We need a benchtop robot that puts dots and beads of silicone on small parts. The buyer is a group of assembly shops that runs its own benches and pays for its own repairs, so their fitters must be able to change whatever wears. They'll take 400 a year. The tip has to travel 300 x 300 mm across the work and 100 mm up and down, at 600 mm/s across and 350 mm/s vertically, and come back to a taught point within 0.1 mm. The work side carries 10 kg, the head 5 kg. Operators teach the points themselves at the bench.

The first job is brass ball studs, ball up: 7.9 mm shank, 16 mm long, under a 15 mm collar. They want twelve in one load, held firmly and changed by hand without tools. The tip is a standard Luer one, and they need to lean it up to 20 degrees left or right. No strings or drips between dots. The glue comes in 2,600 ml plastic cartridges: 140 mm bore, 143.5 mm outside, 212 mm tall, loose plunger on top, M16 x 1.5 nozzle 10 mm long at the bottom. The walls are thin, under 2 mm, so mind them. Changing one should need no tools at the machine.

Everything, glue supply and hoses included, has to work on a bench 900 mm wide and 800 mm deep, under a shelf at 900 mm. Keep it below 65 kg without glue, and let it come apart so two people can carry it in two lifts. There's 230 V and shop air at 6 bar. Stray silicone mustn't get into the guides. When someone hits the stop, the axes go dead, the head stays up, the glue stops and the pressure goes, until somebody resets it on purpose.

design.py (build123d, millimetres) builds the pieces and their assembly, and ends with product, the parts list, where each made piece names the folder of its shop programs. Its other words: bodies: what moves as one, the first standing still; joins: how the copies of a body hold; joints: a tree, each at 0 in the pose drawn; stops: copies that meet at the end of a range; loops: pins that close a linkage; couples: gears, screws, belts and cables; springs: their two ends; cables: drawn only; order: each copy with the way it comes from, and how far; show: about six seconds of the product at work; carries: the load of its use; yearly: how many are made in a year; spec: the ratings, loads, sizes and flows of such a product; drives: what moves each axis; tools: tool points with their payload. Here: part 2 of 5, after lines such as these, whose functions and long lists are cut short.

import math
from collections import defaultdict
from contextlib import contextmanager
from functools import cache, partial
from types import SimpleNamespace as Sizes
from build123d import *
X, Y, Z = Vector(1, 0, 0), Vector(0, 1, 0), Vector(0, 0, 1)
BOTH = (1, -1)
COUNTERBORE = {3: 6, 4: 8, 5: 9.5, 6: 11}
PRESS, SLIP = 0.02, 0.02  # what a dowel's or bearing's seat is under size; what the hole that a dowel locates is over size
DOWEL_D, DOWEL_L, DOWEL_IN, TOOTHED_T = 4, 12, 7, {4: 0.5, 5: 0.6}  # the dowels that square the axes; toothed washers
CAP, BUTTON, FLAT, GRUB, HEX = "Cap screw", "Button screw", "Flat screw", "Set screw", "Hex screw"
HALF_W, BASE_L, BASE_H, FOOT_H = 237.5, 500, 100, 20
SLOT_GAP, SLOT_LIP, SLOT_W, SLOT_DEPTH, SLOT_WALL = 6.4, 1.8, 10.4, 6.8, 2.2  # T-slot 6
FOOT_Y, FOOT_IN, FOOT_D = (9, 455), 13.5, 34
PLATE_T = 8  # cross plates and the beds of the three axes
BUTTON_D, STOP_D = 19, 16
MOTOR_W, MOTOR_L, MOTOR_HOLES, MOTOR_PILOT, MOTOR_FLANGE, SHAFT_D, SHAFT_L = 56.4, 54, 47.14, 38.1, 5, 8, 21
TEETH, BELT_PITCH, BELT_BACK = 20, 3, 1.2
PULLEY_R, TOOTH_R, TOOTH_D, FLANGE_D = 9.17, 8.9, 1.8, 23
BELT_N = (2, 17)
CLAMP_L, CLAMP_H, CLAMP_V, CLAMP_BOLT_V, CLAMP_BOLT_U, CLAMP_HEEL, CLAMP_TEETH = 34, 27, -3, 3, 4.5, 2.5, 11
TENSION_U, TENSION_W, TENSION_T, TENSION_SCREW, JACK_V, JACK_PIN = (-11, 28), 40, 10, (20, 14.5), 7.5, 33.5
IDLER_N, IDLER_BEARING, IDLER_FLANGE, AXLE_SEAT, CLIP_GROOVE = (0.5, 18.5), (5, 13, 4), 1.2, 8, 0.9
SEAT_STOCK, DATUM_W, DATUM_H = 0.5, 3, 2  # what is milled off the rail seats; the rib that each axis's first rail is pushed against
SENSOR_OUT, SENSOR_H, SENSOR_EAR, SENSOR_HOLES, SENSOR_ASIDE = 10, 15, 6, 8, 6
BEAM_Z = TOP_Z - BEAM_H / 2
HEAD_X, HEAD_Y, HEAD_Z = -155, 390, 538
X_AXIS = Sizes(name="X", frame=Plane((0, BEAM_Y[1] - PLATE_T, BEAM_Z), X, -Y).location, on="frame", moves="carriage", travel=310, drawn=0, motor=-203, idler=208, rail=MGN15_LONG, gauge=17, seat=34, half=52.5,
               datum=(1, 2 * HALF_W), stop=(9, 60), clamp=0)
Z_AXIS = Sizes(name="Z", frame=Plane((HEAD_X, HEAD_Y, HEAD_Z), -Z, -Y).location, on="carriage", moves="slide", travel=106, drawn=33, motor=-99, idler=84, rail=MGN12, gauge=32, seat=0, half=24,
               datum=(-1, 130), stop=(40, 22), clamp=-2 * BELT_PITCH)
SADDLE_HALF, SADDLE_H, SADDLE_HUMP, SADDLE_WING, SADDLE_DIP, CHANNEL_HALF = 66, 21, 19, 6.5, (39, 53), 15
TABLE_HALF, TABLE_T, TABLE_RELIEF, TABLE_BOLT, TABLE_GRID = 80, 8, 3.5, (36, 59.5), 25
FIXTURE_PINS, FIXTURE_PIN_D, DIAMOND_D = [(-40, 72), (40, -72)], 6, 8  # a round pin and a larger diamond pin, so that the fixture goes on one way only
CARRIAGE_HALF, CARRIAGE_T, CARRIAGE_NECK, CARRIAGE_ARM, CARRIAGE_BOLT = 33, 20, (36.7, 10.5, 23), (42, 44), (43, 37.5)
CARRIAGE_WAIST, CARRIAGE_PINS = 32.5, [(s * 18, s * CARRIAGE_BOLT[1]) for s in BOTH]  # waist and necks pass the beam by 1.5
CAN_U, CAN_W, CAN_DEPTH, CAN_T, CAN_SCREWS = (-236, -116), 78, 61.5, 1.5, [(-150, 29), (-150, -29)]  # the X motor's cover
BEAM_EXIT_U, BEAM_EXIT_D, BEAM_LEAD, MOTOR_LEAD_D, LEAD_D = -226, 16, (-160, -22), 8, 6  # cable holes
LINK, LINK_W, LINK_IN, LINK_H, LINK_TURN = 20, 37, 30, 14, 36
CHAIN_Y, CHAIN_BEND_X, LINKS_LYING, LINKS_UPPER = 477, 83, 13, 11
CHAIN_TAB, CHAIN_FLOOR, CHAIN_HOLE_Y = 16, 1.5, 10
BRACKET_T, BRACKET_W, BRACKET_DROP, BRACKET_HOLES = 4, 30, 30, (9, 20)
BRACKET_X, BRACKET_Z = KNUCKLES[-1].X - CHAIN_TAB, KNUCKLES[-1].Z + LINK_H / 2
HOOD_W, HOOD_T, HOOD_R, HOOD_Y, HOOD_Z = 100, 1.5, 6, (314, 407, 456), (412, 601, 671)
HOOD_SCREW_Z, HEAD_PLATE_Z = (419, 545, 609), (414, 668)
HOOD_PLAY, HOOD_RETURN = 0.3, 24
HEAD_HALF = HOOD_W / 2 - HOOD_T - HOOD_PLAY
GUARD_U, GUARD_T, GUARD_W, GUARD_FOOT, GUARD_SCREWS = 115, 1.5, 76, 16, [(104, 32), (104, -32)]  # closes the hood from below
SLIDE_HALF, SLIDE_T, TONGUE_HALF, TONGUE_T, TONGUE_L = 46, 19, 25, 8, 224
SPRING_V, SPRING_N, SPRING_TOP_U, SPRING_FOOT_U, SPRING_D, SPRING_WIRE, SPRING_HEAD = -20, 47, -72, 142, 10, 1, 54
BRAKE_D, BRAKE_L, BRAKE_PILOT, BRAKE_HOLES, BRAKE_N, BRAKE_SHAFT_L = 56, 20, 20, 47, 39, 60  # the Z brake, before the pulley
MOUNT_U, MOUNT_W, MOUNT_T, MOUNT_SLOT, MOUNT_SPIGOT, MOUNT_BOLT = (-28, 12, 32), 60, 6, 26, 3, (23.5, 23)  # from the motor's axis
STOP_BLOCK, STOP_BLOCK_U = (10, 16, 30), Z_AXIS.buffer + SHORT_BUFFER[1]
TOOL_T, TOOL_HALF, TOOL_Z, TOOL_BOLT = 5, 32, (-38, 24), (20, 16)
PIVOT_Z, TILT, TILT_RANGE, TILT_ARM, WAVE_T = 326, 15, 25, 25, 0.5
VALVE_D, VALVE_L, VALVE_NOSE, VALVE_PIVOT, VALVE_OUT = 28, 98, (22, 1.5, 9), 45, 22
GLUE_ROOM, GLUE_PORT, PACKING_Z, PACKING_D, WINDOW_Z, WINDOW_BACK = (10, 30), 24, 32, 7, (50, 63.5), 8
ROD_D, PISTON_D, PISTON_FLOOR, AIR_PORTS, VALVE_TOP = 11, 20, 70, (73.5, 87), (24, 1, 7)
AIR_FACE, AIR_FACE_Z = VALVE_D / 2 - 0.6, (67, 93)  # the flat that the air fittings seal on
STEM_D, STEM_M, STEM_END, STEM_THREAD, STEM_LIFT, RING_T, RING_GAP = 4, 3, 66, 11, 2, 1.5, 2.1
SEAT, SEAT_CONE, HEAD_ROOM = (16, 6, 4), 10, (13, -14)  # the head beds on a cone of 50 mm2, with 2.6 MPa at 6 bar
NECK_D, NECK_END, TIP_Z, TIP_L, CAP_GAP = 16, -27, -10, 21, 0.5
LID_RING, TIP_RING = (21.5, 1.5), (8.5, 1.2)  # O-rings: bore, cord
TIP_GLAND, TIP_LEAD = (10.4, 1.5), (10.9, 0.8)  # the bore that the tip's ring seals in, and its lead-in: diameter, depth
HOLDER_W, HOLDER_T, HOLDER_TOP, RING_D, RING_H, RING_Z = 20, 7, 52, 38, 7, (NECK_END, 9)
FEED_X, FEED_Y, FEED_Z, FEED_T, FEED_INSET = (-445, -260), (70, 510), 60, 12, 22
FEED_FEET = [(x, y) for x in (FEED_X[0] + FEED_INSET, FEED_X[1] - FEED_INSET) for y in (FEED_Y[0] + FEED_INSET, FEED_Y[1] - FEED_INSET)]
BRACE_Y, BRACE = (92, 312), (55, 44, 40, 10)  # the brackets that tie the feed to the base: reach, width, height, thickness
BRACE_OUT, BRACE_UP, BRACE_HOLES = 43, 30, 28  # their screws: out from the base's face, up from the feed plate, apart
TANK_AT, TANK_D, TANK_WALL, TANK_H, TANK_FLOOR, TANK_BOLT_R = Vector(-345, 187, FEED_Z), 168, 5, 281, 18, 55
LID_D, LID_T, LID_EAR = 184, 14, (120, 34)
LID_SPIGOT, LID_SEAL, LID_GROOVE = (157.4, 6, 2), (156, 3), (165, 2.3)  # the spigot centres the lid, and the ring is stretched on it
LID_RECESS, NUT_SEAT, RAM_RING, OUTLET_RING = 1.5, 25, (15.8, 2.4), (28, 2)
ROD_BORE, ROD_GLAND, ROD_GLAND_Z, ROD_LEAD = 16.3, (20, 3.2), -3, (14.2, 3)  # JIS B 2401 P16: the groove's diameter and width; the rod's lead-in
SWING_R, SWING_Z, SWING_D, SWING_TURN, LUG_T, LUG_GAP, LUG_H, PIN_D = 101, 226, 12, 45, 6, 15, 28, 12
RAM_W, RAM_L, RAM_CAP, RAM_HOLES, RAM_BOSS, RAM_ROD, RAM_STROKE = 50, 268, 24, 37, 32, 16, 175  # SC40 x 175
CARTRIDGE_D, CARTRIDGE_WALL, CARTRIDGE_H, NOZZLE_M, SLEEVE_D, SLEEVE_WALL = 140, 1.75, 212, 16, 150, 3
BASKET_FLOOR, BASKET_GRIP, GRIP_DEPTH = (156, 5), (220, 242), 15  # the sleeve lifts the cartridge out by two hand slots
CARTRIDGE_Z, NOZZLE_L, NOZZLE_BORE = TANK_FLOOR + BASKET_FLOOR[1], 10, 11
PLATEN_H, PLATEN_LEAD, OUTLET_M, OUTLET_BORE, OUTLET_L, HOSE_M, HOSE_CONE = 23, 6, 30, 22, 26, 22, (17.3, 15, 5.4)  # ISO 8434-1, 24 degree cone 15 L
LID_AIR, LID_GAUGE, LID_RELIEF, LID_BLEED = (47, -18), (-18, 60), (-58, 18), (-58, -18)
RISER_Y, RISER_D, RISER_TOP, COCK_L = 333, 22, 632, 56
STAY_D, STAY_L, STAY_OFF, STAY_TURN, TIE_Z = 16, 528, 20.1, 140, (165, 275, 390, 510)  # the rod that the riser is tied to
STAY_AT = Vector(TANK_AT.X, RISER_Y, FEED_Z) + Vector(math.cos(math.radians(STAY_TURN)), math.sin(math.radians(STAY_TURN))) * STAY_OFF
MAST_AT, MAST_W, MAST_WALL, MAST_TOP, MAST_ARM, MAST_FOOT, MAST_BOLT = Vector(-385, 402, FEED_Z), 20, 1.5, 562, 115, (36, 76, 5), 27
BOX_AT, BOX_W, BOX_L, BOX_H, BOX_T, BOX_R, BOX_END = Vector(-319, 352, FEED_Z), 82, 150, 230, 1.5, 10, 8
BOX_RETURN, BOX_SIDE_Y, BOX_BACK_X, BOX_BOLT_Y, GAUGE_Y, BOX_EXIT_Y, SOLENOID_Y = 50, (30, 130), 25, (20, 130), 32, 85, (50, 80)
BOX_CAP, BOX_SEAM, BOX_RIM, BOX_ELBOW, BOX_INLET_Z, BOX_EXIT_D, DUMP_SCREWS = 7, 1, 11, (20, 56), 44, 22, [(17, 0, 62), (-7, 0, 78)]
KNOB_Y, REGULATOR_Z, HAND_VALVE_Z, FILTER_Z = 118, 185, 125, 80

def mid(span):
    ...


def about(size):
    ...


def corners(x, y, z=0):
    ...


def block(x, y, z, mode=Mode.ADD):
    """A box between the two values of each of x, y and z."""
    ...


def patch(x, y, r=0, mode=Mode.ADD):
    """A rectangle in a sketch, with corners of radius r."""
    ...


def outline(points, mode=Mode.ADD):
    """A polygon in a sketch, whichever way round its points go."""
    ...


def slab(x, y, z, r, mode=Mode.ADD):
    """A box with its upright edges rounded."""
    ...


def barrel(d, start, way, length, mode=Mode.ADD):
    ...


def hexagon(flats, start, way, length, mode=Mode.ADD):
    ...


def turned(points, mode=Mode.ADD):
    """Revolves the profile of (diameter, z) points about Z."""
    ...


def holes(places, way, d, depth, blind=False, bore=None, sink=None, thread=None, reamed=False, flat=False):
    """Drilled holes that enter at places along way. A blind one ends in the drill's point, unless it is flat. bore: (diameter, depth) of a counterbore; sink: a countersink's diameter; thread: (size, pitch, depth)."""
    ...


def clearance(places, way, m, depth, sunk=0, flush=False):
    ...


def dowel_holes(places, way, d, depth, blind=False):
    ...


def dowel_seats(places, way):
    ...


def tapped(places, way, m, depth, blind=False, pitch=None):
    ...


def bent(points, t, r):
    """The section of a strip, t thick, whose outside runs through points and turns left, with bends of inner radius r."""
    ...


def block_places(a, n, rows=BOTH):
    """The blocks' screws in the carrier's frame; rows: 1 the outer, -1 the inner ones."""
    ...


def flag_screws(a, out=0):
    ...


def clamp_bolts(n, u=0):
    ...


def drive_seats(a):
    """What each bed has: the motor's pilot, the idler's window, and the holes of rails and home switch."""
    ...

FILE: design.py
def make_motor_cover():
    """Its back lies in z = 0, its rim toward the beam."""
    (start, end), w, t = CAN_U, CAN_W / 2, CAN_T
    rim = CAN_DEPTH - 0.5
    with BuildPart() as part:
        extrude(Plane.YZ.offset(mid(CAN_U)) * bent([(-w, rim), (-w, 0), (w, 0), (w, rim)], t, t), (end - start) / 2 - 2.5 * t, both=True)
        extrude(Plane.XZ * bent([(start, rim), (start, 0), (end, 0), (end, rim)], t, t), w - 2.5 * t, both=True)
        clearance(CAN_SCREWS, Z, 4, t)
    return part.part


CARRIAGE_FLOOR, SPACER_H = 12.5, X_AXIS.top - CLAMP_H


def make_carriage():
    a, (neck, low, high), (arm, tip) = X_AXIS, CARRIAGE_NECK, CARRIAGE_ARM
    half = [(CARRIAGE_WAIST, 0), (CARRIAGE_WAIST, low), (neck, low), (neck, high), (arm, high), (arm, tip), (CARRIAGE_HALF, tip), (CARRIAGE_HALF, CARRIAGE_T)]
    with BuildPart() as part:
        with BuildSketch(Plane.YZ):
            outline(half + [(-v, n) for v, n in half[::-1]])
        extrude(amount=a.half, both=True)
        for s in BOTH:
            block((s * (HEAD_HALF - 0.7), s * a.half), (-arm, arm), (tip - 11, tip), Mode.SUBTRACT)  # the hood's sides pass here
        clearance(block_places(a, CARRIAGE_T), -Z, 3, CARRIAGE_T, CARRIAGE_T - CARRIAGE_FLOOR)
        clearance(clamp_bolts(CARRIAGE_T), -Z, 4, CARRIAGE_T, 10)
        tapped(corners(2 * CARRIAGE_BOLT[0], 2 * CARRIAGE_BOLT[1], tip), -Z, 4, 11, True)
        dowel_seats([(*p, tip) for p in CARRIAGE_PINS], -Z)
        holes([(-JACK_V, -arm, tip - TENSION_T / 2)], Y, 5, arm - CARRIAGE_HALF)  # for the key of the Z belt's jack screw
        tapped(flag_screws(a), X, 3, 7, True)
    return part.part


def make_clamp_spacer():
    with BuildPart() as part:
        block(about(18), (CLAMP_BOLT_V - 5.5, CLAMP_BOLT_V + 5.5), (-SPACER_H, 0))
        clearance(clamp_bolts(0), -Z, 4, SPACER_H)
    return part.part


# ---------------------------------------------------------------- head

def head_bolts(n):
    """Where the Z plate is screwed to the carriage."""
    return [(HEAD_Z - BEAM_Z + i * CARRIAGE_BOLT[1], j * CARRIAGE_BOLT[0], n) for i in BOTH for j in BOTH]


def bracket_bolts(n):
    return [(HEAD_Z - BRACKET_Z + BRACKET_HOLES[1], BRACKET_X - HEAD_X + s * BRACKET_HOLES[0], n) for s in BOTH]


def mount_bolts(n):
    return [(0, s * MOUNT_BOLT[0], n) for s in BOTH]


def stop_bolts(n):
    return [(s * (STOP_BLOCK_U + STOP_BLOCK[0] / 2), Z_AXIS.stop[0], n) for s in BOTH]


def brake_screws(n):
    return [(BRAKE_HOLES / 2 * math.cos(math.radians(turn)), BRAKE_HOLES / 2 * math.sin(math.radians(turn)), n) for turn in (0, 120, 240)]


HEAD_LEAD = Z_AXIS.sensor + Vector(-16, 0, 0)


def make_z_plate():
    a = Z_AXIS
    with BuildPart() as part:
        block([HEAD_Z - z for z in HEAD_PLATE_Z], (-HEAD_HALF, HEAD_HALF), (-PLATE_T, 0))
        block(about(a.datum[1]), (a.edge - DATUM_W, a.edge), (0, DATUM_H))
        drive_seats(a)
        clearance(head_bolts(0) + stop_bolts(0), -Z, 4, PLATE_T)
        dowel_holes([(HEAD_Z - BEAM_Z - v, u, -PLATE_T) for u, v in CARRIAGE_PINS], Z, DOWEL_D + SLIP, PLATE_T)
        tapped(GUARD_SCREWS, -Z, 3, PLATE_T)
        tapped(bracket_bolts(0) + [Vector(p) + X * a.motor for p in mount_bolts(0)], -Z, 4, PLATE_T)
        holes([HEAD_LEAD], -Z, MOTOR_LEAD_D, PLATE_T)
        for s in BOTH:
            tapped([(HEAD_Z - z, s * HEAD_HALF, -PLATE_T / 2) for z in HOOD_SCREW_Z], -s * Y, 3, 6, True)
    return part.part


def make_brake_mount():
    """About the Z motor's axis. Its spigot stands in the motor's pilot bore, the belt leaves by its slot, and the slide runs in under its flange."""
    (top, wall, end), under, (_, seat) = MOUNT_U, BRAKE_N - MOUNT_T, MOUNT_BOLT
    with BuildPart() as part:
        slab((top, wall), about(MOUNT_W), (0, under), 3)
        barrel(MOTOR_PILOT, (0, 0, 0), -Z, MOUNT_SPIGOT)
        with BuildSketch(Plane.XY.offset(under)):
            with Locations((end / 2, 0)):
                SlotCenterToCenter(end, MOUNT_SLOT)
        extrude(amount=-under - MOUNT_SPIGOT, mode=Mode.SUBTRACT)
        block((wall, end), about(MOUNT_W), (-MOUNT_SPIGOT, 0), Mode.SUBTRACT)
        slab((top, end), about(MOUNT_W), (under, BRAKE_N), 3)
        barrel(BRAKE_PILOT + 0.05, (0, 0, under), Z, MOUNT_T, Mode.SUBTRACT)
        holes(mount_bolts(BRAKE_N), -Z, COUNTERBORE[4], BRAKE_N - seat, True, flat=True)
        clearance(mount_bolts(0), Z, 4, seat)
        tapped(brake_screws(BRAKE_N), -Z, 3, MOUNT_T + 1, True)
        tapped([(SPRING_TOP_U - Z_AXIS.motor, SPRING_V, BRAKE_N)], -Z, 4, MOUNT_T)
    return part.part


def make_stop_block():
    """Carries a buffer of the Z axis."""
    t, w, h = STOP_BLOCK
    with BuildPart() as part:
        block(about(t), about(w), (0, h))
        tapped([(0, 0, 0)], Z, 4, 10, True)
        tapped([(t / 2, 0, Z_AXIS.stop[1])], -X, 4, t)
    return part.part


SLIDE_FLOOR, SLIDE_SUNK = 7, 2.2  # the heads of the belt clamp's screws are sunk, and run in under the brake mount
TOOL_BOLT_U = HEAD_Z - Z_AXIS.u - PIVOT_Z - TOOL_BOLT[1]


def make_z_slide():
    """Its tongue is a channel, whose flanges run on each side of the belt."""
    a = Z_AXIS
    with BuildPart() as part:
        with BuildSketch() as plan:
            patch((-a.half, a.half), (-SLIDE_HALF, SLIDE_HALF))
            patch((0, TONGUE_L), (-TONGUE_HALF, TONGUE_HALF))
            fillet([v for v in plan.vertices() if abs(v.X - a.half) < 0.1 and abs(v.Y) < SLIDE_HALF - 1], 9)
        extrude(amount=SLIDE_T)
        block((-a.half, TONGUE_L), (-CHANNEL_HALF, CHANNEL_HALF), (0, SLIDE_T - TONGUE_T), Mode.SUBTRACT)
        slab((-a.half - 10, CLAMP_L / 2 + 6), (-CHANNEL_HALF, CHANNEL_HALF), (0, CLAMP_H - a.top), 7, Mode.SUBTRACT)
        clearance(block_places(a, SLIDE_T), -Z, 3, SLIDE_T, SLIDE_T - SLIDE_FLOOR)
        clearance(clamp_bolts(SLIDE_T, a.clamp), -Z, 4, SLIDE_T + a.top - CLAMP_H, SLIDE_SUNK)
        tapped([(SPRING_FOOT_U, SPRING_V, SLIDE_T)] + [(TOOL_BOLT_U, s * TOOL_BOLT[0], SLIDE_T) for s in BOTH], -Z, 4, 10, True)
        tapped(flag_screws(a), X, 3, 7, True)
    return part.part


SPRING_L = Z_AXIS.u + SPRING_FOOT_U - SPRING_TOP_U - 4
SPRING_FREE, SPRING_COILS = 110, 93


def make_balance_spring():
    with BuildPart() as part:
        turned([(SPRING_D - 2 * SPRING_WIRE, 0), (SPRING_D, 0), (SPRING_D, SPRING_L), (SPRING_D - 2 * SPRING_WIRE, SPRING_L)])
    return part.part


def hood_screws(s):
    return [(s * HOOD_W / 2, HEAD_Y + PLATE_T / 2 - HOOD_Y[0], z - HOOD_Z[0]) for z in HOOD_SCREW_Z]


HOOD_SIDE, HOOD_L, HOOD_STEP, HOOD_H = HOOD_Y[1] - HOOD_Y[0], HOOD_Y[2] - HOOD_Y[0], HOOD_Z[1] - HOOD_Z[0], HOOD_Z[2] - HOOD_Z[0]


def make_hood():  # the left side is a piece of its own, since the brake can't close so deep a U
    """Front and right side, from the middle of the front's lower edge."""
    w = HOOD_W / 2
    with BuildPart() as part:
        extrude(bent([(-w, HOOD_RETURN), (-w, 0), (w, 0), (w, HOOD_L)], HOOD_T, HOOD_R), HOOD_H)
        block((-w, w), (HOOD_SIDE, HOOD_L), (0, HOOD_STEP), Mode.SUBTRACT)
        clearance(hood_screws(1), -X, 3, HOOD_T)
    return part.part


def make_hood_side():
    with BuildPart() as part:
        with BuildSketch(Plane.YZ.offset(-HOOD_W / 2)):
            patch((HOOD_RETURN, HOOD_L), (0, HOOD_H))
            patch((HOOD_SIDE, HOOD_L), (0, HOOD_STEP), mode=Mode.SUBTRACT)
        extrude(amount=HOOD_T)
        clearance(hood_screws(-1), X, 3, HOOD_T)
    return part.part


def make_hood_top():
    """Top and back of the overhang, welded in and ground flush."""
    with BuildPart() as part:
        extrude(Plane.YZ * bent([(HOOD_L, HOOD_STEP - HOOD_H), (HOOD_L, 0), (HOOD_T, 0)], HOOD_T, HOOD_T), HOOD_W / 2 - HOOD_T, both=True)
        fillet(part.edges().filter_by(Axis.Z).group_by(Axis.Y)[0], HOOD_R)
    return part.part


def make_belt_guard():
    """In the Z axis's frame. The slide's tongue and its spring pass through with less than a finger's room."""
    t, front, face = GUARD_T, HEAD_Y - HOOD_Y[0] - HOOD_T - 1, Z_AXIS.top + SLIDE_T
    with BuildPart() as part:
        extrude(Plane.XZ * bent([(GUARD_U - GUARD_FOOT, 0), (GUARD_U, 0), (GUARD_U, 10)], t, t), GUARD_W / 2, both=True)
        with BuildSketch(Plane.YZ.offset(GUARD_U - t)):
            patch(about(HOOD_W - 2 * HOOD_T - 2), (3 * t, front), HOOD_R + 1)
            patch(about(2 * TONGUE_HALF + 3), (face - TONGUE_T - 1.5, face + 1.5), 1, Mode.SUBTRACT)
            for s in BOTH:
                patch((s * (CHANNEL_HALF - 1.5), s * (TONGUE_HALF + 1.5)), (Z_AXIS.top - 1.5, face), 1, Mode.SUBTRACT)
            patch([SPRING_V + v for v in about(SPRING_D + 1.8)], (face - 2, SPRING_HEAD + 5.5), 1, Mode.SUBTRACT)
        extrude(amount=t)
        clearance(GUARD_SCREWS, Z, 3, t)
    return part.part


def make_chain_bracket():
    """From the middle of the underside's root on the Z plate's back."""
    reach = CHAIN_Y - HEAD_Y - PLATE_T
    with BuildPart() as part:
        extrude(Plane.YZ * bent([(reach + LINK_W / 2, BRACKET_T), (0, BRACKET_T), (0, -BRACKET_DROP)], BRACKET_T, BRACKET_T), BRACKET_W / 2, both=True)
        clearance([(s * BRACKET_HOLES[0], 0, -BRACKET_HOLES[1]) for s in BOTH], Y, 4, BRACKET_T)
        tapped([(0, reach + s * CHAIN_HOLE_Y, 0) for s in BOTH], Z, 3, BRACKET_T)
    return part.part


def make_tool_plate():
    """About the valve's pivot, its face in y = 0."""
    (low, high), w = TOOL_Z, TOOL_HALF
    with BuildPart() as part:
        with BuildSketch(Plane.XZ) as face:
            outline([(TONGUE_HALF, high), (w, low + 14), (w - 10, low), (10 - w, low), (-w, low + 14), (-TONGUE_HALF, high)])
            fillet(face.vertices(), 2)
            with BuildLine():
                arc = CenterArc((0, 0), TILT_ARM, -90 - TILT_RANGE, 2 * TILT_RANGE, mode=Mode.PRIVATE)
            SlotArc(arc, 5.3, mode=Mode.SUBTRACT)
        extrude(amount=-TOOL_T)
        holes([(0, 0, 0)], Y, 5.3, TOOL_T)
        clearance([(s * TOOL_BOLT[0], 0, TOOL_BOLT[1]) for s in BOTH], Y, 4, TOOL_T, flush=True)
    return part.part


RING_BORES = (NECK_D, VALVE_D)


def make_valve_holder():
    """In the valve's frame; its back lies toward +y."""
    with BuildPart() as part:
        face, gap = VALVE_OUT - HOLDER_T, (RING_Z[0] + RING_H, RING_Z[1])
        with BuildSketch(Plane.XY.offset(RING_Z[0])):
            outline([(-RING_D / 2, face), (RING_D / 2, face), (HOLDER_W / 2, VALVE_OUT), (-HOLDER_W / 2, VALVE_OUT)])
        extrude(amount=RING_Z[1] + RING_H - RING_Z[0])
        with BuildSketch(Plane.XZ):
            for s in BOTH:
                patch((s * HOLDER_W / 2, s * RING_D), gap, 7)
        extrude(amount=-VALVE_OUT, mode=Mode.SUBTRACT)
        block(about(HOLDER_W), (face, VALVE_OUT), (RING_Z[0], HOLDER_TOP))
        for z, bore in zip(RING_Z, RING_BORES):
            with BuildSketch(Plane.XY.offset(z)):
                Circle(RING_D / 2)
                patch(about(RING_D), (0, face))
                Circle(bore / 2 + 0.1, mode=Mode.SUBTRACT)
            extrude(amount=RING_H)
            tapped([(0, -RING_D / 2, z + RING_H / 2)], Y, 3, RING_D / 2 - bore / 2 + 0.5)
        tapped([(0, VALVE_OUT, z) for z in (VALVE_PIVOT, VALVE_PIVOT - TILT_ARM)], -Y, 5, HOLDER_T)
    return part.part


# ---------------------------------------------------------------- suck-back valve

GLAND_Z, GLAND_SEAT = PACKING_Z + 3 * RING_T + 2 * RING_GAP, WINDOW_Z[0] + 1  # the nut stands 1 off the body, so that the packing can be taken up
GLAND_FLOOR, GLAND_THREAD, GLAND_NOSE = GLAND_Z + 0.6, GLAND_Z + 2.5, GLAND_Z + 3.8  # the floor is a cone that leads the rings into their bore


def make_valve_body():
    (nose, _, nose_l), (top, _, top_l), r = VALVE_NOSE, VALVE_TOP, VALVE_D / 2
    run_out = VALVE_L - top_l - 1.4
    with BuildPart() as part:
        turned([(GLUE_ROOM[0], 0), (nose - 2, 0), (nose, 1), (nose, nose_l - 2.5), (nose - 2.2, nose_l - 2.5), (nose - 2.2, nose_l), (VALVE_D, nose_l), (VALVE_D, VALVE_L),
                (top + 0.7, VALVE_L), (top + 0.1, VALVE_L - 0.3), (top + 0.1, VALVE_L - 2.2), (top, VALVE_L - 2.2), (top, VALVE_L - top_l), (top - 1, VALVE_L - top_l), (top - 1, run_out),
                (PISTON_D + 1.2, run_out), (PISTON_D + 1.2, PISTON_Z[1] + 1.2), (PISTON_D, PISTON_Z[1] - 0.5), (PISTON_D, PISTON_FLOOR), (ROD_D + 1, PISTON_FLOOR), (ROD_D, PISTON_FLOOR - 1.4), (ROD_D, WINDOW_Z[0]),
                (10, WINDOW_Z[0]), (10, GLAND_THREAD), (9, GLAND_THREAD), (9, GLAND_FLOOR), (PACKING_D, GLAND_Z), (PACKING_D, PACKING_Z),
                (STEM_D + 0.2, PACKING_Z), (STEM_D + 0.2, GLUE_ROOM[1]), (GLUE_ROOM[0], GLUE_ROOM[1])])
        block((-WINDOW_BACK, r), (-r, r), WINDOW_Z, Mode.SUBTRACT)
        tapped([(r, 0, GLUE_PORT)], -X, 10, r - 2, pitch=1)
        block((-r, r), (-r, -AIR_FACE), AIR_FACE_Z, Mode.SUBTRACT)
        tapped([(0, -AIR_FACE, z) for z in AIR_PORTS], Y, 5, 4)
    return part.part


def make_valve_cap():
    """It stops short of the body's shoulder, so that its thread squeezes the seat."""
    (nose, _, nose_l), (seat, _, seat_t), (gland, deep), (mouth, lead) = VALVE_NOSE, SEAT, TIP_GLAND, TIP_LEAD
    with BuildPart() as part:
        turned([(10, NECK_END + deep), (gland, NECK_END + deep), (gland, NECK_END + lead), (mouth, NECK_END), (NECK_D - 1, NECK_END), (NECK_D, NECK_END + 0.5), (NECK_D, -18), (VALVE_D, -8),
                (VALVE_D, nose_l - CAP_GAP), (nose, nose_l - CAP_GAP), (nose, 2), (nose + 0.4, 2), (nose + 0.4, -0.5),
                (seat + 0.1, -0.5), (seat + 0.1, -seat_t), (HEAD_ROOM[0], -seat_t), HEAD_ROOM, (10, HEAD_ROOM[1])])
    return part.part


def make_valve_seat():
    d, bore, t = SEAT
    with BuildPart() as part:
        turned([(bore, 0), (d, 0), (d, -t), (SEAT_CONE, -t), (bore, (SEAT_CONE - bore) / 2 - t)])
    return part.part


STEM_PIP, STEM_CENTRE = (5, 4, (-11, -7)), 1.5  # under the head: diameter, across its flats, z


def make_valve_stem():
    """It is held by the flats under its head while the stroke is set. Its thread is thinner than the seals, and a cone leads it through them."""
    d, head, rim, (pip, flats, (foot, root)), neck = STEM_D, SEAT_CONE + 0.4, -SEAT[2] - 0.2, STEM_PIP, STEM_END - STEM_THREAD - 1
    with BuildPart() as part:
        turned([(0, foot), (pip, foot), (pip, root), (head, rim - 1), (head, rim), (d, rim + (head - d) / 2), (d, neck - 2), (STEM_M, neck), (STEM_M, STEM_END),
                (STEM_CENTRE, STEM_END), (0, STEM_END - STEM_CENTRE * math.cos(math.radians(30)))])  # ends in its centre hole
        for s in BOTH:
            block(about(pip), (s * flats / 2, s * pip), (foot, root - 0.5), Mode.SUBTRACT)
    return part.part


def make_packing_ring():
    with BuildPart() as part:
        turned([(STEM_D + 0.1, 0), (PACKING_D - 0.1, 0), (PACKING_D - 0.1, RING_T), (STEM_D + 0.1, RING_T)])
    return part.part


def make_gland_nut():
    seat, nose = GLAND_SEAT, PACKING_D - 0.2
    with BuildPart() as part:
        turned([(0, GLAND_Z), (nose, GLAND_Z), (nose, GLAND_NOSE), (8.8, GLAND_NOSE), (10, GLAND_NOSE + 0.6), (10, seat - 1.5), (8.6, seat - 1.5), (8.6, seat), (0, seat)])
        hexagon(12, (0, 0, seat), Z, 2.5)
        holes([(0, 0, GLAND_Z)], Z, STEM_D + 0.2, seat + 2.5 - GLAND_Z)
    return part.part


PISTON_FOOT, PISTON_Z, ROD_SEAL, PISTON_SEAL = 58, (76, 83), (67, 7.8, 2.5), (79.5, 15.7, 3.15)  # seals: z, groove diameter, width; squeezed 11 % and greased with PTFE grease


def make_piston():
    def groove(d, z, root, w):
        return [(d, z - w / 2), (root, z - w / 2), (root, z + w / 2), (d, z + w / 2)]
    rod, head, boss = ROD_D - 0.1, PISTON_D - 0.1, PISTON_FLOOR + STEM_LIFT
    with BuildPart() as part:
        turned([(0, PISTON_FOOT), (rod - 1, PISTON_FOOT), (rod, PISTON_FOOT + 1), *groove(rod, *ROD_SEAL), (rod, boss), (14, boss), (14, PISTON_Z[0]), (head - 0.6, PISTON_Z[0]), (head, PISTON_Z[0] + 0.5),
                *groove(head, *PISTON_SEAL), (head, PISTON_Z[1]), (0, PISTON_Z[1])])
        tapped([(0, 0, PISTON_FOOT)], Z, STEM_M, 10, True)
        for s in BOTH:
            block(about(ROD_D), (s * 4.5, s * ROD_D), (PISTON_FOOT, PISTON_FOOT + 4), Mode.SUBTRACT)  # flats, held through the window while the lock nut is tightened
    return part.part


def make_valve_lid():
    d, _, l = VALVE_TOP
    with BuildPart() as part:
        turned([(0, 1 - l), (d - 1.2, 1 - l), (d, 1.6 - l), (d, -2), (LID_RING[0], -2), (LID_RING[0], 0), (VALVE_D, 0), (VALVE_D, 5), (VALVE_D - 2, 6), (0, 6)])
        for s in BOTH:
            block((s * 12, s * VALVE_D), about(VALVE_D), (2, 6), Mode.SUBTRACT)  # spanner flats
    return part.part


ADAPTER_L, ADAPTER_HEX, ADAPTER_THREAD, LUER = 11, 3.5, (-5, -9), (4, 9)  # the cone: its small end and its length
TIP_NUT_Z, TIP_NUT_AF, TIP_NUT_LIP, TIP_FLANGE = (-4.5, -13.5), 13, 6.3, TIP_Z - 2


def make_tip_adapter():
    (relief, root), (small, l) = ADAPTER_THREAD, LUER
    with BuildPart() as part:
        turned([(0, ADAPTER_L), (8.8, ADAPTER_L), (10, ADAPTER_L - 0.6), (10, 1.5), (TIP_RING[0], 1.5), (TIP_RING[0], 0), (0, 0)])
        hexagon(12, (0, 0, 0), -Z, ADAPTER_HEX)
        turned([(0, -ADAPTER_HEX), (8.6, -ADAPTER_HEX), (8.6, relief), (10, relief), (10, root + 0.6), (8.8, root), (small + 0.06 * l, root), (small, root - l), (0, root - l)])  # Luer cone, 6 %, ISO 80369-7
        holes([(0, 0, ADAPTER_L)], -Z, 2.5, ADAPTER_L - root + l)
    return part.part


def make_tip_nut():
    """In the adapter's frame. Its lip takes the tip under its flange, and locks it on the cone."""
    top, foot = TIP_NUT_Z
    with BuildPart() as part:
        hexagon(TIP_NUT_AF, (0, 0, top), -Z, top - foot)
        turned([(0, top), (10, top), (10, TIP_FLANGE + 1.5), (9, TIP_FLANGE + 1.5), (9, TIP_FLANGE), (TIP_NUT_LIP, TIP_FLANGE), (TIP_NUT_LIP, foot), (0, foot)], Mode.SUBTRACT)
    return part.part


# ---------------------------------------------------------------- feed

def around(r, z, turn=SWING_TURN):
    return [(r * math.cos(math.radians(turn + 90 * k)), r * math.sin(math.radians(turn + 90 * k)), z) for k in range(4)]


def brace_screws(x, z):
    return [(x, y + side, z) for y in BRACE_Y for side in about(BRACE_HOLES)]


def make_feed_bracket():
    """From the base's face, x = 0; its foot lies on the feed plate, z = 0."""
    reach, w, h, t = BRACE
    with BuildPart() as part:
        with BuildSketch(Plane.XZ) as face:
            outline([(0, 0), (0, h), (-t, h), (-t, t), (-reach, t), (-reach, 0)])
            fillet([v for v in face.vertices() if (round(v.X), round(v.Y)) == (-t, t)], 4)
        extrude(amount=w / 2, both=True)
        clearance([(-BRACE_OUT, y, t) for y in about(BRACE_HOLES)], -Z, 6, t)
        clearance([(-t, y, BRACE_UP) for y in about(BRACE_HOLES)], X, 5, t)
    return part.part


def make_feed_plate():
    """About the tank's axis, its top in z = 0."""
    with BuildPart() as part:
        slab([x - TANK_AT.X for x in FEED_X], [y - TANK_AT.Y for y in FEED_Y], (-FEED_T, 0), 3)
        with BuildSketch():
            Circle(23)
            with Locations((0, RISER_Y - TANK_AT.Y)):
                Circle(RISER_D / 2 + 1.5)
        extrude(amount=-FEED_T, mode=Mode.SUBTRACT)
        clearance([*around(TANK_BOLT_R, 0), STAY_AT - TANK_AT], -Z, 6, FEED_T)
        tapped([Vector(x, y, FEED_Z) - TANK_AT for x, y in FEED_FEET], -Z, 8, FEED_T)
        tapped([MAST_AT - TANK_AT + Y * s * MAST_BOLT for s in BOTH] + [BOX_AT - TANK_AT + Y * y for y in BOX_BOLT_Y], -Z, 6, FEED_T)
        tapped([Vector(p) - TANK_AT for p in brace_screws(-HALF_W - BRACE_OUT, FEED_Z)], -Z, 6, FEED_T)
    return part.part


TANK_BORE, OUTLET_SEAT = TANK_D - 2 * TANK_WALL, OUTLET_RING[0] + 3.25


def make_tank_shell():
    with BuildPart() as part:
        turned([(TANK_BORE, 0), (TANK_D, 0), (TANK_D, TANK_H), (TANK_BORE, TANK_H)])
    return part.part


def make_tank_floor():
    d, bevel = TANK_BORE - 0.4, TANK_WALL
    with BuildPart() as part:
        turned([(OUTLET_SEAT + 1, 0), (d - 2 * bevel, 0), (d, bevel), (d, TANK_FLOOR - bevel), (d - 2 * bevel, TANK_FLOOR), (OUTLET_M, TANK_FLOOR), (OUTLET_M, 2.5), (OUTLET_SEAT, 2.5), (OUTLET_SEAT, 0.5)])  # bevelled for a weld from each side
        tapped(around(TANK_BOLT_R, 0), Z, 6, 8.5, True)
    return part.part


LUG_ROOT = math.sqrt(TANK_D**2 - LUG_GAP**2) / 2 - SWING_R


def make_tank_lug():
    """About its pin; the tank lies toward -x."""
    with BuildPart() as part:
        with BuildSketch() as face:
            patch((LUG_ROOT, 13), about(LUG_H))
            fillet(face.vertices().group_by(Axis.X)[-1], 8)
        extrude(amount=LUG_T)
        holes([(0, 0, 0)], Z, PIN_D + 0.3, LUG_T)
    return part.part


def make_tank_lid():
    """The cylinder's own rod seal holds only from within, so the lid seals the tank on the rod, under the cylinder's boss."""
    (reach, ear), (spigot, drop, lead), (groove, deep), (gland, wide) = LID_EAR, LID_SPIGOT, LID_GROOVE, ROD_GLAND
    with BuildPart() as part:
        with BuildSketch() as plan:
            Circle(LID_D / 2)
            for turn in (0, 90):
                RectangleRounded(2 * reach, ear, 4, rotation=turn)
            fillet([v for v in plan.vertices() if abs(math.hypot(v.X, v.Y) - LID_D / 2) < 0.1 and min(abs(v.X), abs(v.Y)) > 1], 9)
            with PolarLocations(SWING_R + 15, 4):
                SlotCenterToCenter(30, SWING_D + 1, mode=Mode.SUBTRACT)
            Circle(RAM_BOSS / 2 + 0.05, mode=Mode.SUBTRACT)
        extrude(amount=LID_T)
        turned([(ROD_BORE, 0), (spigot, 0), (spigot, lead - drop), (spigot - 2 * lead, -drop), (ROD_BORE, -drop)])
        barrel(gland, (0, 0, ROD_GLAND_Z - wide / 2), Z, wide, Mode.SUBTRACT)
        turned([(spigot, 0), (groove, 0), (groove, deep), (spigot, deep)], Mode.SUBTRACT)
        with BuildSketch(Plane.XY.offset(LID_T)):
            with PolarLocations(SWING_R, 4):
                Circle(NUT_SEAT / 2)  # keeps a wing nut from sliding out of its slot
        extrude(amount=-LID_RECESS, mode=Mode.SUBTRACT)
        clearance(corners(RAM_HOLES, RAM_HOLES, -drop), Z, 6, LID_T + drop)
        tapped([(*p, LID_T) for p in (LID_AIR, LID_GAUGE, LID_RELIEF, LID_BLEED)], -Z, 10, LID_T + drop, pitch=1)
    return part.part


SLEEVE_H = TANK_H - LID_SPIGOT[1] - CARTRIDGE_Z - 1


def make_sleeve():
    r = SLEEVE_D / 2
    with BuildPart() as part:
        turned([(SLEEVE_D - 2 * SLEEVE_WALL, 0), (SLEEVE_D, 0), (SLEEVE_D, SLEEVE_H), (SLEEVE_D - 2 * SLEEVE_WALL, SLEEVE_H)])
        for s in BOTH:
            block((s * (r - GRIP_DEPTH), s * r), about(SLEEVE_D), BASKET_GRIP, Mode.SUBTRACT)
    return part.part


def make_sleeve_floor():
    """Its rim centres the basket in the tank."""
    d, t = BASKET_FLOOR
    with BuildPart() as part:
        turned([(OUTLET_M, 0), (d, 0), (d, t), (OUTLET_M, t)])
    return part.part


def make_platen():
    d = CARTRIDGE_D - 7
    with BuildPart() as part:
        turned([(0, 0), (d - 2 * PLATEN_LEAD, 0), (d, PLATEN_LEAD), (d, 12), (40, 12), (32, PLATEN_H), (0, PLATEN_H)])
        tapped([(0, 0, PLATEN_H)], -Z, 12, PLATEN_H, pitch=1.25)
    return part.part


NOZZLE_Z, NOZZLE_AF, NOZZLE_WASHER, NOZZLE_SEAL, NOZZLE_RELIEF = (2, TANK_FLOOR, CARTRIDGE_Z), 24, 2, (7.25, 19.2, 2.5), 3  # seal: z, groove diameter, width
NOZZLE_FLOOR = CARTRIDGE_Z - NOZZLE_L - 0.8 * NOZZLE_WASHER

def make_nozzle_adapter():
    """In the tank's frame. It is screwed on the cartridge at the bench, where the nozzle's end squeezes its washer by a fifth, and then plugs into the outlet."""
    (foot, collar, top), d, (z, root, w), relief = NOZZLE_Z, OUTLET_BORE - 0.1, NOZZLE_SEAL, NOZZLE_FLOOR + NOZZLE_RELIEF
    with BuildPart() as part:
        turned([(0, foot), (d - 3, foot), (d, foot + 2), (d, z - w / 2), (root, z - w / 2), (root, z + w / 2), (d, z + w / 2), (d, collar), (0, collar)])
        hexagon(NOZZLE_AF, (0, 0, collar), Z, top - collar)
        turned([(0, foot), (NOZZLE_BORE, foot), (NOZZLE_BORE, NOZZLE_FLOOR), (NOZZLE_M + 0.4, NOZZLE_FLOOR), (NOZZLE_M + 0.4, relief), (NOZZLE_M, relief), (NOZZLE_M, top), (0, top)], Mode.SUBTRACT)
    return part.part


OUTLET_HEX, OUTLET_FLOOR = (36, 13), NOZZLE_Z[0] - 1


def make_outlet():
    m, l, top, (flats, h), (mouth, throat, deep) = OUTLET_M, OUTLET_L, TANK_FLOOR - 1, OUTLET_HEX, HOSE_CONE
    with BuildPart() as part:
        turned([(0, top), (m - 2, top), (m, top - 1), (m, 2.5), (OUTLET_RING[0], 2.5), (OUTLET_RING[0], 0), (0, 0)])
        hexagon(flats, (0, 0, 0), -Z, h)
        turned([(0, -h), (HOSE_M - 2.2, -h), (HOSE_M - 2.2, -h - 2.5), (HOSE_M, -h - 2.5), (HOSE_M, 1 - l), (HOSE_M - 2, -l), (0, -l)])
        turned([(0, top), (OUTLET_BORE + 2.5, top), (OUTLET_BORE, top - 3), (OUTLET_BORE, OUTLET_FLOOR), (NOZZLE_BORE, OUTLET_FLOOR),
                (NOZZLE_BORE, 7 - l), (throat, 7 - l), (throat, deep - l), (mouth, -l), (0, -l)], Mode.SUBTRACT)
    return part.part


def make_riser_stay():
    with BuildPart() as part:
        barrel(STAY_D, (0, 0, 0), Z, STAY_L)
        tapped([(0, 0, 0)], Z, 6, 12, True)
    return part.part


MAST_H = MAST_TOP - FEED_Z - MAST_FOOT[2]


def make_mast_post(length=MAST_H):
    """Square tube, mitred at its top toward +y."""
    with BuildPart() as part:
        with BuildSketch():
            RectangleRounded(MAST_W, MAST_W, 2)
            RectangleRounded(MAST_W - 2 * MAST_WALL, MAST_W - 2 * MAST_WALL, 0.5, mode=Mode.SUBTRACT)
        extrude(amount=length)
        split(bisect_by=Plane((0, 0, length - MAST_W / 2), z_dir=(0, 1, 1)), keep=Keep.BOTTOM)
    return part.part


def make_mast_arm():
    return make_mast_post(MAST_ARM)


def make_mast_foot():
    w, l, t = MAST_FOOT
    with BuildPart() as part:
        slab(about(w), about(l), (0, t), 4)
        clearance([(0, s * MAST_BOLT, 0) for s in BOTH], Z, 6, t)
        holes([(0, 0, 0)], Z, 8, t)  # vent
    return part.part


def box_side_screws(s, z, out=0):
    return [(s * (BOX_W / 2 - BOX_T + out), y, z) for y in BOX_SIDE_Y]


def box_back_screws(z, out=0):
    return [(s * BOX_BACK_X, BOX_L - BOX_T + out, z) for s in BOTH]


BOX_WALL_H, BOX_PLAY = BOX_H - BOX_CAP - BOX_SEAM, 0.2
BOX_TOP_Z, BOX_SCREW_Z = BOX_WALL_H - BOX_END, (BOX_END / 2, BOX_WALL_H - BOX_END / 2)


def box_end(h):
    """Floor and top of the air box; the case wraps round them."""
    with BuildSketch() as plan:
        patch(about(BOX_W - 2 * BOX_T - 2 * BOX_PLAY), (BOX_T + BOX_PLAY, BOX_L - BOX_T))
        fillet(plan.vertices().group_by(Axis.Y)[0], BOX_R)
        fillet(plan.vertices().group_by(Axis.Y)[-1].sort_by(Axis.X)[0], 2)
    extrude(plan.sketch, h)
    for s in BOTH:
        tapped(box_side_screws(s, BOX_END / 2, -BOX_PLAY), -s * X, 3, 7, True)
    tapped(box_back_screws(BOX_END / 2), -Y, 3, 7, True)


def make_box_floor():
    with BuildPart() as part:
        box_end(BOX_END)
        clearance([(0, y, BOX_END) for y in BOX_BOLT_Y], -Z, 6, BOX_END)
        tapped([(0, y, BOX_END) for y in SOLENOID_Y], -Z, 3, BOX_END)
    return part.part


def make_box_top():
    """A cap with a rim under it; a seam parts it from the case."""
    top, rim = BOX_H - BOX_TOP_Z, BOX_T + BOX_RIM
    with BuildPart() as part:
        box_end(top - BOX_CAP)
        with BuildSketch(Plane.XY.offset(top - BOX_CAP)) as cap:
            patch(about(BOX_W), (0, BOX_L))
            fillet(cap.vertices().group_by(Axis.Y)[0], BOX_R + BOX_T)
            fillet(cap.vertices().group_by(Axis.Y)[-1], 2 * BOX_T)
        extrude(amount=BOX_CAP)
        slab(about(BOX_W - 2 * rim), (rim, BOX_L - rim), (0, top - BOX_END), 9, Mode.SUBTRACT)
        tapped([(0, GAUGE_Y, top), (*BOX_ELBOW, top)], -Z, 10, BOX_END, pitch=1)
        holes([(0, BOX_EXIT_Y, top)], -Z, BOX_EXIT_D, BOX_END)
    return part.part


def make_box_case():  # the back closes its left side
    w = BOX_W / 2
    with BuildPart() as part:
        extrude(bent([(-w, BOX_RETURN), (-w, 0), (w, 0), (w, BOX_L)], BOX_T, BOX_R), BOX_WALL_H)
        holes([(0, 0, BOX_INLET_Z)], Y, BOX_EXIT_D, BOX_T)
        clearance(DUMP_SCREWS, Y, 3, BOX_T)
        for z in BOX_SCREW_Z:
            clearance(box_side_screws(1, z), X, 3, BOX_T)
            clearance(box_side_screws(-1, z)[:1], -X, 3, BOX_T)
    return part.part


def make_box_back():
    with BuildPart() as part:
        extrude(bent([(BOX_W / 2 - BOX_T - 0.3, BOX_L), (-BOX_W / 2, BOX_L), (-BOX_W / 2, BOX_RETURN + 0.3)], BOX_T, BOX_T), BOX_WALL_H)
        for z in BOX_SCREW_Z:
            clearance(box_back_screws(z), Y, 3, BOX_T)
            clearance(box_side_screws(-1, z)[1:], -X, 3, BOX_T)
        holes([(-BOX_W / 2, KNOB_Y, z) for z in (REGULATOR_Z, HAND_VALVE_Z)], X, BUTTON_D + 0.3, BOX_T)
        holes([(0, BOX_L, FILTER_Z)], -Y, BUTTON_D + 0.3, BOX_T)
    return part.part


# ---------------------------------------------------------------- bought parts

HEADS = {CAP: {3: (5.5, 3, 2.5), 4: (7, 4, 3), 5: (8.5, 5, 4), 6: (10, 6, 5)}, BUTTON: {3: (5.7, 1.65, 2), 4: (7.6, 2.2, 2.5), 5: (9.5, 2.75, 3)},
         FLAT: {3: (6.72, 1.86, 2), 4: (8.96, 2.48, 2.5), 5: (11.2, 3.1, 3)}, GRUB: {4: (4, 0, 2)}}  # diameter, height, key


def make_screw(kind, m, length):
    d, h, key = HEADS[kind][m]
    head = {CAP: [(m, 0), (d, 0), (d, 0.9 * h), (d - 0.2 * h, h)], BUTTON: [(m, 0), (d, 0), (d, 0.15 * h), (0.91 * d, 0.4 * h), (0.68 * d, 0.78 * h), (0.42 * d, h)], FLAT: [(m, -h), (d, 0)], GRUB: [(m, 0)]}[kind]
    with BuildPart() as part:
        turned([(0, -length), (0.78 * m, -length), (m, 0.11 * m - length), *head, (0, head[-1][1])])
        hexagon(key, (0, 0, head[-1][1]), -Z, 0.55 * (h or m), Mode.SUBTRACT)
    return part.part


def make_hex_screw(_, m, length):
    with BuildPart() as part:
        turned([(0, -length), (0.78 * m, -length), (m, 0.11 * m - length), (m, 0), (0, 0)])
        hexagon(1.75 * m, (0, 0, 0), Z, 0.7 * m)
    return part.part


def make_clinch_nut():
    with BuildPart() as part:
        turned([(4, -0.9), (5.4, -0.9), (5.4, 0), (7.9, 0), (7.9, 2), (4, 2)])
    return part.part


def make_nut(m, flats, h):
    with BuildPart() as part:
        hexagon(flats, (0, 0, 0), Z, h)
        barrel(m, (0, 0, 0), Z, h, Mode.SUBTRACT)
    return part.part


def make_ring(bore, d, h):
    with BuildPart() as part:
        turned([(bore, 0), (d, 0), (d, h), (bore, h)])
    return part.part


def make_pin(d, length):
    with BuildPart() as part:
        turned([(0, 0), (d - 0.8, 0), (d, 0.4), (d, length - 0.4), (d - 0.8, length), (0, length)])
    return part.part


def make_diamond_pin():
    """Its shank stands in the table; its two lands face +-y."""
    d, top = DIAMOND_D, TABLE_T + 6
    with BuildPart() as part:
        turned([(0, TABLE_T), (d, TABLE_T), (d, top - 1.5), (d - 2, top), (0, top)])
        with BuildSketch(Plane.XY.offset(TABLE_T)):
            outline([(0.4 * d, 0), (0, 0.7 * d), (-0.4 * d, 0), (0, -0.7 * d)])
        extrude(amount=top, mode=Mode.INTERSECT)
        turned([(0, 0.5), (FIXTURE_PIN_D - 0.8, 0.5), (FIXTURE_PIN_D, 0.9), (FIXTURE_PIN_D, TABLE_T), (0, TABLE_T)])
    return part.part


def make_o_ring(bore, cord):
    with BuildPart() as part:
        Torus((bore + cord) / 2, cord / 2)
    return part.part


def make_e_clip(groove, d, t):
    with BuildPart() as part:
        turned([(groove, 0), (d, 0), (d, t), (groove, t)])
        block((0, d), about(0.83 * groove), (0, t), Mode.SUBTRACT)
    return part.part


def make_foot(stem):
    with BuildPart() as part:
        turned([(0, 0), (FOOT_D - 2, 0), (FOOT_D, 1), (FOOT_D, 5), (FOOT_D - 6, 8), (14, 10), (8, 10), (8, stem), (0, stem)])
    return part.part


def make_t_nut():
    with BuildPart() as part:
        block((-8, 8), about(SLOT_W - 0.4), (-SLOT_LIP - 4.4, -SLOT_LIP))
        block((-8, 8), about(SLOT_GAP - 0.4), (-SLOT_LIP, -0.5))
        barrel(6, (0, 0, 0), -Z, 7, Mode.SUBTRACT)
    return part.part


def make_rail(r):
    with BuildPart() as part:
        block(about(r.length), about(r.w), (0, r.h))
        for s in BOTH:
            block(about(r.length), (s * (r.w / 2 - 1), s * r.w / 2), (r.h - 3.5, r.h - 1.5), Mode.SUBTRACT)
        clearance([((k - (r.count - 1) / 2) * r.pitch, 0, r.h) for k in range(r.count)], -Z, 3, r.h, r.sunk)
    return part.part


def make_block(r):
    (l, w, h), play = r.block, 0.04
    with BuildPart() as part:
        block(about(l), about(w), (r.under, h))
        block(about(l), about(r.w + 2 * play), (0, r.h + play), Mode.SUBTRACT)
        for s in BOTH:
            block(about(l), (s * (r.w / 2 - 1 + play), s * (r.w / 2 + 1)), (r.h - 3.5 + play, r.h - 1.5 - play))
            block((s * (l / 2 - 6), s * l / 2), about(w), (h - 0.5, h), Mode.SUBTRACT)  # end caps with wipers
        holes(corners(*r.holes, h), -Z, 3, r.deep)
    return part.part


def make_stator():
    w = MOTOR_W
    with BuildPart() as part:
        slab(about(w), about(w), (-MOTOR_L, 0), 4)
        for x, y, _ in corners(w + 10, w + 10):
            slab((x - 15, x + 15), (y - 15, y + 15), (-MOTOR_L, -MOTOR_FLANGE), 4, Mode.SUBTRACT)
        turned([(0, 0), (MOTOR_PILOT, 0), (MOTOR_PILOT, 1.1), (MOTOR_PILOT - 1, 1.6), (0, 1.6)])
        block((w / 2, w / 2 + 6), (-8, 8), (2 - MOTOR_L, 12 - MOTOR_L))  # keyed lead socket
        holes(corners(MOTOR_HOLES, MOTOR_HOLES), -Z, 5, MOTOR_FLANGE)
        turned([(0, 2), (SHAFT_D + 0.1, 2), (SHAFT_D + 0.1, -10), (30.4, -10), (30.4, -44), (SHAFT_D + 0.1, -44), (SHAFT_D + 0.1, -52), (0, -52)], Mode.SUBTRACT)
    return part.part


def make_rotor(l):
    with BuildPart() as part:
        turned([(0, l), (SHAFT_D - 1, l), (SHAFT_D, l - 0.5), (SHAFT_D, -10.1), (30, -10.1), (30, -43.9), (SHAFT_D, -43.9), (SHAFT_D, -51.5), (0, -51.5)])
        block((SHAFT_D / 2 - 0.5, SHAFT_D), about(SHAFT_D), (2.5, l), Mode.SUBTRACT)
    return part.part


def make_brake_body():
    """Flange, armature, springs and coil; its lead leaves toward -y."""
    d, l = BRAKE_D, BRAKE_L
    with BuildPart() as part:
        turned([(14.2, -1.5), (BRAKE_PILOT, -1.5), (BRAKE_PILOT, 0), (d, 0), (d, 3), (d - 2, 3), (d - 2, 6), (d, 6), (d, l), (14.2, l), (14.2, 6), (40.2, 6), (40.2, 3), (14.2, 3)])
        block((-8, 0), (-d / 2 - 2, 4 - d / 2), (9, 17))
        clearance(brake_screws(l), -Z, 3, l)
    return part.part


def make_brake_disc():
    """Its hub has the motor shaft's flat."""
    with BuildPart() as part:
        turned([(0, 0), (14, 0), (14, 3.05), (40, 3.05), (40, 5.95), (14, 5.95), (14, 12), (0, 12)])
        with BuildSketch():
            Circle(SHAFT_D / 2 + 0.01)
            patch((SHAFT_D / 2 - 0.49, SHAFT_D), about(SHAFT_D), mode=Mode.SUBTRACT)
        extrude(amount=12, mode=Mode.SUBTRACT)
    return part.part


HUB_N = -2.3


def toothed_tread(low, high):
    with BuildSketch(Plane.XY.offset(low)) as plan:
        Circle(PULLEY_R)
        with PolarLocations(TOOTH_R, TEETH):
            Circle(1, mode=Mode.SUBTRACT)
    extrude(plan.sketch, high - low)


def make_pulley():
    low, high = BELT_N[0] - 0.5, BELT_N[1] + 0.5
    with BuildPart() as part:
        toothed_tread(low, high)
        barrel(FLANGE_D - 1, (0, 0, low), -Z, low + PLATE_T - 2)
        barrel(FLANGE_D, (0, 0, high), Z, 1)
        barrel(SHAFT_D + 0.02, (0, 0, -PLATE_T), Z, 30, Mode.SUBTRACT)
        for way in (X, Y):
            barrel(4, (0, 0, HUB_N), way, FLANGE_D / 2, Mode.SUBTRACT)
    return part.part


def make_idler():
    (low, high), seat, deep = IDLER_N, IDLER_BEARING[1] - PRESS / 2, IDLER_BEARING[2]
    with BuildPart() as part:
        toothed_tread(low, high)
        barrel(FLANGE_D, (0, 0, low), Z, IDLER_FLANGE)
        barrel(FLANGE_D, (0, 0, high), -Z, IDLER_FLANGE)
        turned([(0, low), (0, high), (seat + 0.6, high), (seat, high - 0.3), (seat, high - deep), (11, high - deep), (11, low + deep), (seat, low + deep), (seat, low + 0.3), (seat + 0.6, low)], Mode.SUBTRACT)
    return part.part


def make_belt(a):
    """From the motor's axis along +x."""
    span = abs(a.idler - a.motor)
    turns = [math.radians(360 / TEETH * k) for k in range(TEETH // 2 + 1)]
    teeth = [(k * BELT_PITCH, s * TOOTH_R) for k in range(1, span // BELT_PITCH) for s in BOTH]
    teeth += [(x + s * TOOTH_R * math.sin(t), TOOTH_R * math.cos(t)) for x, s in ((0, -1), (span, 1)) for t in turns]
    with BuildPart() as part:
        with BuildSketch(Plane.XY.offset(BELT_N[0])):
            with Locations((span / 2, 0)):
                SlotCenterToCenter(span, 2 * (PULLEY_R + BELT_BACK))
                SlotCenterToCenter(span, 2 * PULLEY_R, mode=Mode.SUBTRACT)
            with Locations(*teeth):
                Circle(TOOTH_D / 2)
        extrude(amount=BELT_N[1] - BELT_N[0])
    return part.part


def make_buffer(d, l):
    with BuildPart() as part:
        turned([(0, -6), (4, -6), (4, 0), (d, 0), (d, l - 1), (d - 2, l), (0, l)])
    return part.part


def make_home_switch():
    with BuildPart() as part:
        block((-3, 3), about(13.4), (0, SENSOR_H))
        block((-3, 3), (-3, 3), (6, SENSOR_H), Mode.SUBTRACT)
        block((-SENSOR_EAR - 3, -3), about(13.4), (0, 2))
        holes([(-SENSOR_EAR, v, 0) for v in about(SENSOR_HOLES)], Z, 3.2, 2)
    return part.part


def link_cheeks(x, inner, toward):
    """A pair of round-ended side plates about the knuckle at x: the inner ones with pins, the outer ones with eyes."""
    w = LINK_IN / 2
    y = (w, w + 1.6) if inner else (w + 1.8, LINK_W / 2)
    for s in BOTH:
        barrel(LINK_H, (x, s * y[0], 0), s * Y, y[1] - y[0])
        block((x, x + toward * 8), (s * y[0], s * y[1]), about(LINK_H))
        barrel(4 if inner else 4.2, (x, s * (w + 1.5), 0), s * Y, 2, Mode.ADD if inner else Mode.SUBTRACT)


def make_chain_link(eyes=True, pins=True):
    """An end link has a screw tab in place of one pair of side plates."""
    with BuildPart() as part:
        block((7.6, 12.4), about(LINK_W), about(LINK_H))
        block((7.6, 12.4), about(LINK_IN), about(LINK_H - 2 * CHAIN_FLOOR), Mode.SUBTRACT)
        if eyes:
            link_cheeks(0, False, 1)
        if pins:
            link_cheeks(LINK, True, -1)
        if eyes and pins:
            block((2, 7.6), about(LINK_IN - 0.4), (-LINK_H / 2, 0.8 - LINK_H / 2))
            block((12.4, LINK + 1.5), about(LINK_IN), (-LINK_H / 2, 0.8 - LINK_H / 2))
        else:
            x, s = (CHAIN_TAB, 1) if eyes else (LINK - CHAIN_TAB, -1)
            block((10, x + 5 * s), about(LINK_W), (-LINK_H / 2, CHAIN_FLOOR - LINK_H / 2))
            holes([(x, y * CHAIN_HOLE_Y, -LINK_H / 2) for y in BOTH], Z, 3.2, CHAIN_FLOOR)
    return part.part


def make_push_button():
    with BuildPart() as part:
        turned([(0, -18), (BUTTON_D, -18), (BUTTON_D, 0), (22, 0), (22, 0.8), (19, 2), (15, 2), (15, 1.2), (14, 1.2), (14, 2), (0, 2)])
        for x, y, _ in corners(8, 6):
            block((x - 0.4, x + 0.4), (y - 1.4, y + 1.4), (-24, -18))
    return part.part


def make_stop_body():
    with BuildPart() as part:
        turned([(0, -22), (STOP_D, -22), (STOP_D, 0), (36, 0), (36, 2), (20, 3), (20, 8), (8, 8), (8, 3), (0, 3)])
        for x, y, _ in corners(8, 6):
            block((x - 0.4, x + 0.4), (y - 1.4, y + 1.4), (-28, -22))
    return part.part


def make_stop_head():
    with BuildPart() as part:
        turned([(0, 3), (8, 3), (8, 8), (22, 8), (30, 10), (30, 15), (26, 17.5), (14, 19), (0, 19)])
        with Locations((0, 0, 13)), PolarLocations(15.6, 12):
            Cylinder(1.5, 8, mode=Mode.SUBTRACT)
    return part.part
